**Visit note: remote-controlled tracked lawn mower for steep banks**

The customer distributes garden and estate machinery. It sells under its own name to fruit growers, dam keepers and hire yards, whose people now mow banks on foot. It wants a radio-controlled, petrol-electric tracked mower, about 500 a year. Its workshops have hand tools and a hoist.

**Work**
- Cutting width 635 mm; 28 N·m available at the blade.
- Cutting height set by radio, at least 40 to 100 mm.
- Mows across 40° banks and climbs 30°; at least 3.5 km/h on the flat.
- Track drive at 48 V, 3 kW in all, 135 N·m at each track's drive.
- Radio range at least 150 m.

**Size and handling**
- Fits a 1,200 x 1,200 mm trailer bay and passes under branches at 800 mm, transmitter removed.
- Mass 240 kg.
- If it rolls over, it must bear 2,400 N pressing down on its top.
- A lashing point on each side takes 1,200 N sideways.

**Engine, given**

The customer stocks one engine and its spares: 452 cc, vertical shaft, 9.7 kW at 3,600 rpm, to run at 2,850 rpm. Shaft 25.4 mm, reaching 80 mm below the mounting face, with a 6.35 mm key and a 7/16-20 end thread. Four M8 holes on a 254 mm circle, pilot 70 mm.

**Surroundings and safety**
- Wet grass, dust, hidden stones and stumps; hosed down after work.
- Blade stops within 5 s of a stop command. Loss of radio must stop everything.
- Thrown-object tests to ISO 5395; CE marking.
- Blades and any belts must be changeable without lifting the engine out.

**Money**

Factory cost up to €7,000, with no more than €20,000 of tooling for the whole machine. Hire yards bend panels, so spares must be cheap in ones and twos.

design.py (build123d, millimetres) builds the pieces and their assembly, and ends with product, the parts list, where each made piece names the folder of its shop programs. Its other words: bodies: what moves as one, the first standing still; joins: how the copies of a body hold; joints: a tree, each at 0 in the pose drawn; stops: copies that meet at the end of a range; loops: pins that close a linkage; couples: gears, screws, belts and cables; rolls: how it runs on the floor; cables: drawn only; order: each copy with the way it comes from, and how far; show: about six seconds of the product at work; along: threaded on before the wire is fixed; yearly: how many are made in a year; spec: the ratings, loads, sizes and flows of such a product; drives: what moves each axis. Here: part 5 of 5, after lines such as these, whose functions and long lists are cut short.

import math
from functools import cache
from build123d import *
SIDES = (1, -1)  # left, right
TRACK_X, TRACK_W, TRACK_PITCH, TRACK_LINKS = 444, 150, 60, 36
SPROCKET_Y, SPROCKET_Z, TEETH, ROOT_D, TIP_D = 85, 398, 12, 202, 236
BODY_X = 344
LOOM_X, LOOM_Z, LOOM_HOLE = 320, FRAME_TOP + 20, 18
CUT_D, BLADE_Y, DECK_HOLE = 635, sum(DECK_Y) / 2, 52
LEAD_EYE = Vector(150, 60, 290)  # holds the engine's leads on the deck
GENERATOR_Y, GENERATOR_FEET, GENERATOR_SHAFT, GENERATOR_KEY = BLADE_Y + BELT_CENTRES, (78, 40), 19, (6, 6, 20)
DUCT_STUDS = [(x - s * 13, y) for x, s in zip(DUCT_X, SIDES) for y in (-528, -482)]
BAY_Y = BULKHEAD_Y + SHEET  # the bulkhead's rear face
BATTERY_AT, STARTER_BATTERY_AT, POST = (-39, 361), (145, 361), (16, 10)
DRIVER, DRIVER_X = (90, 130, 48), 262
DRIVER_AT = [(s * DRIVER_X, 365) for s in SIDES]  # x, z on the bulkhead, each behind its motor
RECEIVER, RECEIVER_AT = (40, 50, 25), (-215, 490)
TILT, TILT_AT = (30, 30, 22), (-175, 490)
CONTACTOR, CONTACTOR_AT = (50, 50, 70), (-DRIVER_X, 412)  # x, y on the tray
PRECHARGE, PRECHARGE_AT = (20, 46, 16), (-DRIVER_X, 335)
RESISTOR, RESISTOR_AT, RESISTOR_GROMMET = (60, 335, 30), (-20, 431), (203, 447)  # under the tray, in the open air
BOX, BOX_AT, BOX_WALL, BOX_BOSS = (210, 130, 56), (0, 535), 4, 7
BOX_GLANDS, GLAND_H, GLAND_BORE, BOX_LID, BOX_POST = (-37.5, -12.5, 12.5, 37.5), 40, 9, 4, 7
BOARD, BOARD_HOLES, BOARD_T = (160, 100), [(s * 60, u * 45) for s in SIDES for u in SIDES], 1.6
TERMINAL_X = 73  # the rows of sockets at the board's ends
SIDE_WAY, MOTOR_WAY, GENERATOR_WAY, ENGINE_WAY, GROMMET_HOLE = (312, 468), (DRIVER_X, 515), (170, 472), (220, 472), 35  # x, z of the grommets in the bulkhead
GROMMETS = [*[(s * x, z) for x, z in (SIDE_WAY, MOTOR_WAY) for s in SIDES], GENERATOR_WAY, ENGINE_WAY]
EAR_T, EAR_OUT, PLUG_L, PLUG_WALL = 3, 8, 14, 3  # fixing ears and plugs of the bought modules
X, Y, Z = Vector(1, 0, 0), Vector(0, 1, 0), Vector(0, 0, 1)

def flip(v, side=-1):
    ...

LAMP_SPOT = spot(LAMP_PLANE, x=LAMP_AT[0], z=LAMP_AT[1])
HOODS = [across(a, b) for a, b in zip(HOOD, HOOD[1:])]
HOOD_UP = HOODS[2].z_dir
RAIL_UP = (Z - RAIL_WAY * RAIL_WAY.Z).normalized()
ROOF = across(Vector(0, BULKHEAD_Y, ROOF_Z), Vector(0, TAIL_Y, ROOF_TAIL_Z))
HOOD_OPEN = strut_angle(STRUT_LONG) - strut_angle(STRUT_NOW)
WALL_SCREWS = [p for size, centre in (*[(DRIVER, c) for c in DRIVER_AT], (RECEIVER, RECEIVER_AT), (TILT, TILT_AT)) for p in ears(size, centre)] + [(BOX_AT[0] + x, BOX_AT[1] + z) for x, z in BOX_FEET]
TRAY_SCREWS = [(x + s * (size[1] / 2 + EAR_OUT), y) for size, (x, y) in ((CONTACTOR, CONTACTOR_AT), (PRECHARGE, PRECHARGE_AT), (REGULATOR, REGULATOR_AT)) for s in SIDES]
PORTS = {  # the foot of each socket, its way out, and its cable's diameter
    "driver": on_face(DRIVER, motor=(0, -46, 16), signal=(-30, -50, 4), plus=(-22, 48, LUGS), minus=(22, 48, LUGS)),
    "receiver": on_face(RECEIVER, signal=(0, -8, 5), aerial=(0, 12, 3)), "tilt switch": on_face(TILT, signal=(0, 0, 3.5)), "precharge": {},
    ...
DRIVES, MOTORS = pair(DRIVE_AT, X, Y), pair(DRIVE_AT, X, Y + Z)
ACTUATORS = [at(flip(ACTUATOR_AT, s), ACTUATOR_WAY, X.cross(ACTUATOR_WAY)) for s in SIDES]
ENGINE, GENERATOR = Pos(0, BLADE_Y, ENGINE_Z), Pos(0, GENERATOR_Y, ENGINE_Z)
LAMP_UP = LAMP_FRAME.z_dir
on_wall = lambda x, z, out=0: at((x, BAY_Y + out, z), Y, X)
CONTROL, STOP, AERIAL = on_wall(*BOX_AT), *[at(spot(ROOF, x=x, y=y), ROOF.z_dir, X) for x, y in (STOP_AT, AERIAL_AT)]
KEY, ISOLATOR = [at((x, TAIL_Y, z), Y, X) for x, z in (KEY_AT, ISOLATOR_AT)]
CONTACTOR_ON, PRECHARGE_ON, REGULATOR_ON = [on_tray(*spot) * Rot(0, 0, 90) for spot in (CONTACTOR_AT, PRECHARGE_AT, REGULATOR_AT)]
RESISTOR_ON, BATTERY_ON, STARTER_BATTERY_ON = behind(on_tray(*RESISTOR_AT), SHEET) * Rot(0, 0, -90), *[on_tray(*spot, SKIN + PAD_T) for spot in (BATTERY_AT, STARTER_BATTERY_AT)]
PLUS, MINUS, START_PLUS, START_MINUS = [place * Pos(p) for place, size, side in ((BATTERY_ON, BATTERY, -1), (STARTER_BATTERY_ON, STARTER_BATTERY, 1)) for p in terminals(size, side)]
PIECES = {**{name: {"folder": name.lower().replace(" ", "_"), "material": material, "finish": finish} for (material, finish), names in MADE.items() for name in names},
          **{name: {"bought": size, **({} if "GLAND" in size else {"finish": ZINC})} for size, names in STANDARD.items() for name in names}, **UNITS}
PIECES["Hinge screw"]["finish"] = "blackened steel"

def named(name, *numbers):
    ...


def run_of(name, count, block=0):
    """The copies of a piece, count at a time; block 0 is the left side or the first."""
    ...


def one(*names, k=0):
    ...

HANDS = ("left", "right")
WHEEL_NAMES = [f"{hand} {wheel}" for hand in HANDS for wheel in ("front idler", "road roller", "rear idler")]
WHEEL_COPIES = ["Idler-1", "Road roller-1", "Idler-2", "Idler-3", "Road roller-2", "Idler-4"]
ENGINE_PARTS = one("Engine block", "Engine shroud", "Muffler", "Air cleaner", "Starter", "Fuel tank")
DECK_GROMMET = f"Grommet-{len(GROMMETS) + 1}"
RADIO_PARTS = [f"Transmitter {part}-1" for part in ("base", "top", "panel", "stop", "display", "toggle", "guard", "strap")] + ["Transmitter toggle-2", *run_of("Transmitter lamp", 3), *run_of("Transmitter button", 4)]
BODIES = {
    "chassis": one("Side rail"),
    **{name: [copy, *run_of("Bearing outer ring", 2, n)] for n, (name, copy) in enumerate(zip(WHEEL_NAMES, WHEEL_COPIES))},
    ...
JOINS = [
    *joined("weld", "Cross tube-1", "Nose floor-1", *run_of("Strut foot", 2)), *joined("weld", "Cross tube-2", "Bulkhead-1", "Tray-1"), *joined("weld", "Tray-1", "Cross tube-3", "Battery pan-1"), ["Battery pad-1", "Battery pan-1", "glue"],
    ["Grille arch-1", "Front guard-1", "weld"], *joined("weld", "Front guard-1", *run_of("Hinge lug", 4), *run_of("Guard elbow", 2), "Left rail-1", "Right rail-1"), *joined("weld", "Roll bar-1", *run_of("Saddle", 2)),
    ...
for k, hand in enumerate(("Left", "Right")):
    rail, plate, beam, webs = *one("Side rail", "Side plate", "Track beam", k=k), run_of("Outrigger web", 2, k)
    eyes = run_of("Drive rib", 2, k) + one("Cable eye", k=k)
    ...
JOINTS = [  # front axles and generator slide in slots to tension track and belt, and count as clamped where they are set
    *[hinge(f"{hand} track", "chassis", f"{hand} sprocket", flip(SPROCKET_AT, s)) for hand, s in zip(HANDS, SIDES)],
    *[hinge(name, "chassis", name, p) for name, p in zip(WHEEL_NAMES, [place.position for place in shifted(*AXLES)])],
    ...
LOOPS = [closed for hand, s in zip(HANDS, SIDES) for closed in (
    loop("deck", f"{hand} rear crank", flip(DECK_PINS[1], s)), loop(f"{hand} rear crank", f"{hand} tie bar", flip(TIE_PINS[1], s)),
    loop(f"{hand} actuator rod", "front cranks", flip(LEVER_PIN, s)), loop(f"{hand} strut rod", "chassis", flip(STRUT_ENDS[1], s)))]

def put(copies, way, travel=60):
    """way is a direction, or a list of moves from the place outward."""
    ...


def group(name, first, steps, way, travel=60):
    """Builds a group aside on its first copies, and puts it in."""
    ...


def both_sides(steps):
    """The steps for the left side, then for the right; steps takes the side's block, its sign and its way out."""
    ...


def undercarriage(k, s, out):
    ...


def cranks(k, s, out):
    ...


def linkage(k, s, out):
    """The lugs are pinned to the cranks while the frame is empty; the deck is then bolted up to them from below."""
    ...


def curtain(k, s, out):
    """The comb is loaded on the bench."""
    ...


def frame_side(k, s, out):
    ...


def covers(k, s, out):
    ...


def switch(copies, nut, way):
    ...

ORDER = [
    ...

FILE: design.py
    *both_sides(undercarriage), *both_sides(cranks), put(one("Lift shaft"), X, 2 * BODY_X), *both_sides(linkage), put(one("Exhaust duct"), Z, 200), put(run_of("Duct nut", len(DUCT_STUDS)), Z, 20),
    put(one("Braking resistor"), -Z), put(run_of("Resistor nut", 2), -Z, 20), put(one("Tray grommet"), Z, 10),
    put(run_of("Grommet", len(GROMMETS)), Y, 10), put([*run_of("Motor driver", 2), *one("Receiver", "Tilt switch")], [Y * 70, Z * 400]),
    *group("control box", one("Control box"), [*both_sides(lambda k, s, out: [put(run_of("Cable gland", 4, k), out, 15), put(run_of("Gland nut", 4, k), -out, 8)]), put(one("Control board"), Y), put(run_of("Board screw", 4), Y, 10)], Y),
    put(run_of("Bulkhead screw", len(WALL_SCREWS)), [Y * 75, Z * 400]), put(one("Box lid"), Y), put(run_of("Lid screw", 4), Y, 15),
    put(one("Contactor", "Precharge resistor", "Charge regulator"), [Z * 45, Y * 200]), put(run_of("Tray screw", len(TRAY_SCREWS)), Z, 15), put(one("Battery pad"), [Z * 40, Y * 220]),
    put(one("Drive battery"), [Z * 27, Y * 220]), put(one("Starter battery"), [Z * 27, Y * 220]), put(one("Battery strap"), [Z * 16, Y * 220]),
    put(run_of("Strap rod", 2), -Z, 210), put(named("Strap nut", 1, 3), -Z, 20), put(named("Strap nut", 2, 4), Z, 15),
    put(one("Main fuse", "Service fuse"), Z, 30), put(run_of("Post bolt", 2), Z, 40),
    *group("cutter deck", one("Deck"), [
        put([*run_of("Deck rib", 2), *run_of("Hatch strip", 2)], Z),
        *group("power unit", one("Pedestal"), [
            put(run_of("Pedestal nut", 6), Z, 10), put(run_of("Generator nut", 4), -Z, 10), put(one("Lead eye"), X, 20), put([DECK_GROMMET], Y, 10),
            put(one("Generator", "Generator shaft"), Z), put(run_of("Generator bolt", 4), Z, 30), put(one("Generator key"), X, 10), put(one("Generator pulley"), -Z), put(one("Pulley washer"), -Z), put(one("Pulley bolt"), -Z),
            put([*ENGINE_PARTS, "Crankshaft-1"], Z, 100), put(run_of("Engine bolt", 4), -Z, 25), put(one("Crankshaft key"), X, 10), put(one("Engine pulley"), -Z, 80),
            {"put": one("V-belt"), "in_place": "wound"}], Z),  # it is endless, and goes over the rims with the generator slid forward
        put(run_of("Pedestal bolt", 6), -Z, 20), put(one("Belt cover"), -Z), put(run_of("Belt cover bolt", 6), -Z, 15),
        *group("blade", one("Blade bar"), [put(one("Blade hub"), Z), put(run_of("Knife", 2), -Z), put(run_of("Knife bolt", 2), -Z, 40), put(run_of("Knife nut", 2), Z, 30)], -Z, 130), put(one("Blade bolt"), -Z, 80),
        *both_sides(curtain)], [-Z * 60, Y * 20, -Z * 400]),
    put(run_of("Lug bolt", 8), -Z, 30),
    *group("tube frame", one("Front guard"), [put(one("Grille arch"), -Z), *both_sides(frame_side)], Z, 150),
    *both_sides(lambda k, s, out: [put(run_of("Foot nut", 2, k), [Z * 75, -out * 45, Y * 130, Z * 400])]), put(run_of("Rail bolt", 4), Y, 20),
    *group("bridge", one("Bridge"), [put(run_of("Hood buffer", 2), HOOD_UP, 15), put(run_of("Buffer nut", 2), -HOOD_UP, 15)], [-Y * 10, Z * 200]), put(run_of("Bridge bolt", 2), -Y, 15),
    *group("hood", one("Hood"), [
        put(one("Hood mesh"), -Z, 30), put(run_of("Knuckle", 2), HOODS[0].z_dir, 20), put(run_of("Hood rib", 2), -Z, 30), put(run_of("Cap nut", 4), -HOOD_UP, 5), put(run_of("Cap spacer", 4), HOOD_UP),
        put(one("Hood cap"), HOOD_UP), put(one("Cap grille"), HOOD_UP), put(run_of("Cap screw", 4), HOOD_UP),
        *both_sides(lambda k, s, out: [put(one("Gas strut tube", "Gas strut rod", k=k), -out, 30), put(one("Strut screw", k=k), -out, 30), put(one("Strut nut", k=k), out, 8)])], [Y * 4 + Z * 10, Z * 300]),
    *both_sides(lambda k, s, out: [put(one("Hinge screw", k=k), -out, 45), put(one("Hinge nut", k=k), out, 16), put(one("Strut screw", k=k + 2), out, 220)]),
    put(one("Latch barrel", "Latch cam"), [-HOOD_UP * 40, -X * 400]), put(one("Latch nut"), HOOD_UP, 20),
    *group("roll bar", one("Roll bar"), [put(run_of("Saddle", 2), -RAIL_UP, 30)], RAIL_UP), put(run_of("Saddle screw", 4), RAIL_UP, 50), put(run_of("Saddle nut", 4), -RAIL_UP, 15),
    *both_sides(covers), put(one("Front grille"), -Y), put(run_of("Grille bolt", 8), -Y, 15),
    *group("rear panel", one("Rear panel"), [*both_sides(lambda k, s, out: [put(run_of("Panel nut", 2, k), -out, 5)]), *switch(one("Key switch", "Key"), "Switch nut-2", Y),
                                             *switch(one("Isolator", "Isolator handle"), "Switch nut-3", Y)], Y, 120), put(run_of("Panel bolt", 3), Y, 15),
    *group("rear cover", one("Rear cover"), [*switch(one("Stop button", "Stop button head"), "Switch nut-1", ROOF.z_dir), *switch(one("Aerial"), "Aerial nut-1", ROOF.z_dir)], Z, 300),
    *both_sides(lambda k, s, out: [put(run_of("Rear cover bolt", 2, k) + run_of("Panel screw", 2, k), out, 15)]),
    {"put": run_of("Track", 2), "in_place": "wound"},  # it is endless, and is rolled on with the front idler slid right back; then it is tensioned and the axle tightened
    put(RADIO_PARTS, HOOD_UP, 100),
]

# Supply rails
#   48 V, 71 A rated: drive battery > 100 A fuse on its post > isolator > contactor > DC link of both motor drivers (50 A peak each), on 16 mm2 leads. A 100 ohm resistor across
#       the contactor precharges the link, and the board waits 2 s before it closes the contactor. Each driver feeds its motor, brake and Hall sensors by one cable, 3 x 6 mm2 and 7 thin cores.
#   Generator (3 x 4 mm2, 22 A a phase) > charge regulator (30 A) > DC link. The regulator reads the battery by CAN and holds its charge to 10 A and 54.4 V, which leaves room for braking.
#       Over 56.8 V, with or without the battery, its chopper puts the tracks' braking power (0.9 kW down 30 degrees) into the braking resistor (2.6 kW).
#       It reads the engine's speed from the generator's frequency, stops charging below 2600 rpm and starts again at 2700.
#   12 V, 14 A with all on: starter battery > 20 A fuse on its post > key switch > 15 A fuse on the control board > two relays as an H-bridge for each actuator (4 A), relays for headlights (1 A),
#       starter solenoid (4 A), ignition, enable line and mowing line. The starter (90 A) has a 125 A fuse on the same post; the engine's coil charges the battery by the starter's lead.
#   5 V, 0.2 A: regulator on the board > microcontroller, which listens to the receiver and commands both drivers on one serial line. It reads both actuators' potentiometers
#       and sets the height of cut by them; it holds back the one that leads by 0.3 mm, and stops both if one stalls or they part by 1 mm.
# Stop circuit, two channels, neither through the microcontroller:
#   1  stop button's first contact > tilt switch > receiver's first stop relay > coils of all relays. Without it the ignition is earthed, the actuators stop and the enable relay drops.
#   2  stop button's second contact > receiver's second stop relay > enable relay's contact > enable line: contactor's coil, both drivers, and the mowing relay's contact
#       > mowing line: regulator's brake input, engine's fuel solenoid.
#   The receiver's relays open on the transmitter's stop and on loss of signal. A dead or broken enable line opens the contactor, closes the spring brakes and takes the mowing line with it.
#   A dead mowing line shuts off the fuel, and the regulator puts the generator on the braking resistor, which is to stop the blade in under 5 s; its chopper still serves the tracks.
#   With mowing switched off, or the tracks still for 5 s, the microcontroller drops the mowing and ignition relays, and the tracks run on the battery. Only the mowing switch starts the engine again.
# A dark lead to a motor, actuator, lamp, switch or the generator holds all its cores. The board's plugs and the two-hole seals of shared glands are left out
RED, DARK = "red rubber", "black rubber"


def lead(d, finish, *corners, body="chassis"):
    """A cable along a line whose corners are rounded to a little over three diameters."""
    points = [Vector(p) for p in corners]
    ways = [(b - a).normalized() for a, b in zip(points, points[1:])]
    stations = [(points[0], ways[0])]
    for p, u, v in zip(points[1:], ways, ways[1:]):
        back = 3.2 * d * math.tan(math.radians(u.get_angle(v) / 2))
        stations += [(p - u * back, u), (p + v * back, v)]
    return {"d": d, "finish": finish, "through": [[body, list(p), list(way)] for p, way in [*stations, (points[-1], ways[-1])]]}


def looped(cable, body, *corners):
    """The cable goes on, over a hanging loop, to a body that moves."""
    return {**cable, "through": cable["through"] + lead(cable["d"], cable["finish"], *corners, body=body)["through"]}


def port(place, name, socket, run=0, beside=0):
    """The end of a unit's plug, and a corner so far out from it."""
    foot, way, d = PORTS[name][socket]
    return [(place * Pos(foot + X * beside + way * (PLUG_L + k))).position for k in (0, run or 3.3 * d)]


def into(*args, **words):
    return port(*args, **words)[::-1]


def off_post(post, beside, z):
    """From the top of a battery's minus post up to z."""
    top = post.position + Vector(beside, 0, POST[1])
    return [top, Vector(top.X, top.Y, z)]


def behind_panel(place, deep, beside=0):
    """Into the terminals of a switch or the aerial."""
    return [(place * Pos(beside, 0, -deep - k)).position for k in (30, 0)]


def lane(k, d, *corners):
    """One of two thin leads that run side by side."""
    return [Vector(p) + Vector(1, 1, 1) * k * (GLAND_BORE - d - 0.1) / 8 ** 0.5 for p in corners]


GLAND_Y, BOARD_Y = BAY_Y + GLAND_H, BAY_Y + BOX_WALL + BOX_BOSS + BOARD_T + 9.9  # the mouths of the board's sockets
GLAND_Z = [BOX_AT[1] + z for z in BOX_GLANDS]


def from_board(s, gland, k, d, x):
    """From a socket of the board through a gland on side s, as far as x."""
    start = lane(k, d, (BOX_AT[0] + s * TERMINAL_X, GLAND_Y, GLAND_Z[gland]), (x, GLAND_Y, GLAND_Z[gland]))
    return [Vector(start[0].X, BOARD_Y, start[0].Z), *start]


def side_loom(s, k, d, y):
    """From the board through the bulkhead, and through the grommets over a side rail as far as y."""
    x, z = s * SIDE_WAY[0], SIDE_WAY[1]
    return [*from_board(s, 3, k, d, x), *lane(k, d, (x, GLAND_Y, z), (x, 240, z), (s * LOOM_X, 240, LOOM_Z), (s * LOOM_X, y, LOOM_Z))]


def engine_lead(d, finish, dx, dz, head, tail):
    """One of three leads that pass the bulkhead together, hang in a loop for the deck's travel, and are held in the eye on the pedestal."""
    (x, z), eye = ENGINE_WAY, LEAD_EYE + Vector(dx, 0, dz)
    hanging = lead(d, finish, *head, (x + dx, 292, z + dz), (x + dx, 222 - dz, z + dz), (x + dx + 10, 222 - dz, 300))
    return looped(hanging, "deck", eye + Vector(0, 70, -25), eye + Y * 35, Vector(eye.X, tail[0][1], eye.Z), *tail[1:])


DRIVERS, RECEIVER_ON, TILT_ON = [on_wall(*spot) for spot in DRIVER_AT], on_wall(*RECEIVER_AT), on_wall(*TILT_AT)
at_driver = lambda k, socket, beside: into(DRIVERS[k], "driver", socket, 29, beside)
CABLES = [
    # 48 V; the leads to switches in the rear panel and cover have loops, so that these can be laid aside
    lead(8, RED, *port(PLUS, "main fuse", "load", 95), (-166, 330, 577), (-200, 335, 515), *behind_panel(ISOLATOR, 60, 4.5)),
    lead(8, RED, *behind_panel(ISOLATOR, 60, -4.5)[::-1], (-215, 372, 470), (-215, 435, 450), *into(CONTACTOR_ON, "contactor", "supply", 50)),
    lead(8, RED, *port(CONTACTOR_ON, "contactor", "load"), (-296, 352, 374), *at_driver(1, "plus", -4.2)),
    lead(8, RED, *at_driver(1, "plus", 4.2)[::-1], (-279.8, 356, 372), (-205, 374, 443), (200, 358, 443), (235.8, 352, 400), *at_driver(0, "plus", -4.2)),
    lead(8, DARK, *off_post(MINUS, -4.1, 475), (-195, 357, 460), (-235.8, 352, 420), *at_driver(1, "minus", 4.2)),
    lead(8, DARK, *off_post(MINUS, 4.1, 485), (110, 371, 460), (205, 371, 452), (279.8, 356, 372), *at_driver(0, "minus", -4.2)),
    *[lead(3, RED, *port(CONTACTOR_ON, "contactor", f"bypass {s}", CONTACTOR_AT[1] - PRECHARGE_AT[1] - PLUG_L - (CONTACTOR[0] + PRECHARGE[0]) / 2)) for s in SIDES],
    *[lead(16, DARK, *port(driver, "driver", "motor"), (s * DRIVER_X, 376, MOTOR_WAY[1]), *into(motor, "motor", "lead", (MOTOR_WAY[1] - SPROCKET_Z) * 2 ** 0.5 - 55 - PLUG_L))
      for s, driver, motor in zip(SIDES, DRIVERS, MOTORS)],
    # charging and braking
    looped(lead(12, DARK, *port(REGULATOR_ON, "regulator", "generator", 149), (GENERATOR_WAY[0], 320, GENERATOR_WAY[1]), (GENERATOR_WAY[0], 208, GENERATOR_WAY[1]), (190, 208, 370)),
           "deck", (116, GENERATOR_Y, 335), *into(GENERATOR, "generator", "lead", 40)),
    lead(6, RED, *port(REGULATOR_ON, "regulator", "plus", 36), (246, 347, 359), *into(DRIVERS[0], "driver", "plus", 24, 4.2)),
    lead(6, DARK, *port(REGULATOR_ON, "regulator", "minus", 36), (290, 347, 359), *into(DRIVERS[0], "driver", "minus", 24, 4.2)),
    lead(8, DARK, *port(REGULATOR_ON, "regulator", "resistor"), (*RESISTOR_GROMMET, 350), *into(RESISTOR_ON, "resistor", "lead", RESISTOR_GROMMET[0] - RESISTOR_AT[0] - RESISTOR[1] / 2 - PLUG_L)),
    lead(4, DARK, *port(REGULATOR_ON, "regulator", "data", 145), (240, 450, 468), (60, 450, 468), *into(BATTERY_ON, "drive battery", "data", 18)),
    # 12 V
    engine_lead(7, RED, 6, -5, [*port(START_PLUS, "service fuse", "starter", 26), (226, 335, 505)], [(0, BLADE_Y + 60), *into(ENGINE, "starter", "lead", 28)]),
    engine_lead(7, DARK, 2, 7, [*off_post(START_MINUS, 3, 525), (215, 340, 522)], [(0, BLADE_Y + 65), *into(ENGINE, "engine", "earth", 38)]),
    engine_lead(5, DARK, -8, 0, [*from_board(1, 0, 0, 5, 170), (212, 312, 490)], [(0, 20), (142, 20, 380), *into(ENGINE, "engine", "signal", 28)]),
    lead(3.5, RED, *port(START_PLUS, "service fuse", "service", 110), (120, 340, 590), *behind_panel(KEY, 47, 4)),
    lead(3.5, RED, *from_board(1, 2, 1, 3.5, 150), (152, 335, 549), (40, 345, 549), (40, 385, 500), *behind_panel(KEY, 47, -4)),
    lead(3.5, DARK, *from_board(1, 2, -1, 3.5, 160), (158, 345, 535), (110, 400, 490), *off_post(START_MINUS, -4.5, 480)[::-1]),
    # signals
    lead(4, DARK, *from_board(1, 1, -1, 4, 238), (238, 337, 470), *into(DRIVERS[0], "driver", "signal", 14)),
    lead(4, DARK, *from_board(1, 1, 1, 4, 234), (240, 405, 524), *into(REGULATOR_ON, "regulator", "signal", 120)),
    lead(4, DARK, *from_board(-1, 1, -1, 4, -242), (-244, 325, 465), (-292, 337, 455), *into(DRIVERS[1], "driver", "signal", 14)),
    lead(4, DARK, *from_board(-1, 1, 1, 4, -236), (-236, 338, 478), (-305, 345, 468), (-300, 420, 420), *into(CONTACTOR_ON, "contactor", "coil", 40)),
    lead(5, DARK, *from_board(-1, 2, 0, 5, -150), (-150, 345, 547.5), (-60, 345, 490), (10, 390, 490), *behind_panel(STOP, 47)),
    lead(5, DARK, *from_board(-1, 0, 1, 5, -148), (-147, 338, 499), *into(RECEIVER_ON, "receiver", "signal", 38)),
    lead(3.5, DARK, *from_board(-1, 0, -1, 3.5, -150), (-152, 325, 495), *into(TILT_ON, "tilt switch", "signal", 28)),
    lead(3, DARK, *port(RECEIVER_ON, "receiver", "aerial", 25), (-130, 350, 478), (-100, 420, 490), *behind_panel(AERIAL, 14)),
    *[looped(lead(5, DARK, *side_loom(s, 1, 5, -60), (s * 305, -60, 330)), f"{hand} actuator", *into(place, "actuator", "lead")) for hand, s, place in zip(HANDS, SIDES, ACTUATORS)],
    *[lead(3.5, DARK, *side_loom(s, -1, 3.5, -420), flip(Vector(316, -420, 385), s), *[flip(LAMP_SPOT - LAMP_UP * back, s) for back in (40, 12)]) for s in SIDES],
]


def driven(mm):
    """The machine so far ahead, with both sprockets turned to match."""
    return {"roll": mm, **{f"{hand} track": mm / (TEETH * TRACK_PITCH) * 360 for hand in HANDS}}


product = {
    "name": "Radio-controlled tracked slope mower",
    "yearly": 500,
    "pieces": PIECES,
    "bodies": BODIES,
    "joins": JOINS,
    "joints": JOINTS,
    "loops": LOOPS,
    "couples": [*[{"follows": name, "drive": f"{HANDS[n // 3]} track", "between": [copy, f"Sprocket-{n // 3 + 1}"], "belt": f"Track-{n // 3 + 1}"} for n, (name, copy) in enumerate(zip(WHEEL_NAMES, WHEEL_COPIES))],
                {"follows": "generator", "drive": "blade", "between": one("Generator pulley", "Engine pulley"), "belt": "V-belt-1"}],
    "stops": [{"joint": "hood", "at": 0, "between": one("Hood", "Hood buffer")}, {"joint": "hood", "at": HOOD_OPEN, "between": one("Gas strut rod", "Gas strut tube")}],
    "drives": [*[{"joint": f"{hand} track", "by": one("Reducer", "Reducer shaft", k=k), "rated": 135, "peak": 190, "speed": 600, "brake": True} for k, hand in enumerate(HANDS)],
               {"joint": "lift", "by": one("Actuator", "Actuator rod"), "rated": 370, "peak": 460, "speed": 3.6, "brake": True},  # both actuators on their levers; their screws lock themselves
               {"joint": "blade", "by": one("Engine block", "Crankshaft"), "rated": 28, "peak": 30, "speed": 17100}],
    "rolls": {"along": [0, -1, 0], "wheels": []},  # it runs on its tracks, and steers by their difference in speed
    "cables": CABLES,
    "order": ORDER,
    "show": [{"move": {"blade": 1080, "lift": -16}, "seconds": 1.5}, {"light": True, "seconds": 0.2}, {"move": {"blade": 3600, **driven(900)}, "seconds": 2.3, "steady": True},
             {"move": {"blade": 4680, "lift": 0}, "seconds": 1}, {"move": {"blade": 5760, **driven(500)}, "seconds": 1.2}],
    "spec": {"grams": 240000,
             "volts": 48, "watts": 3000,
             "loads": [{"joint": "left track", "newton_metres": 135}, {"joint": "blade", "newton_metres": 28}, {"on": "Tie down-1", "newtons": 1200, "way": [1, 0, 0]},
                       {"on": "Roll bar-1", "newtons": 2400, "way": [0, 0, -1]}]},  # the roll bar bears the machine
}
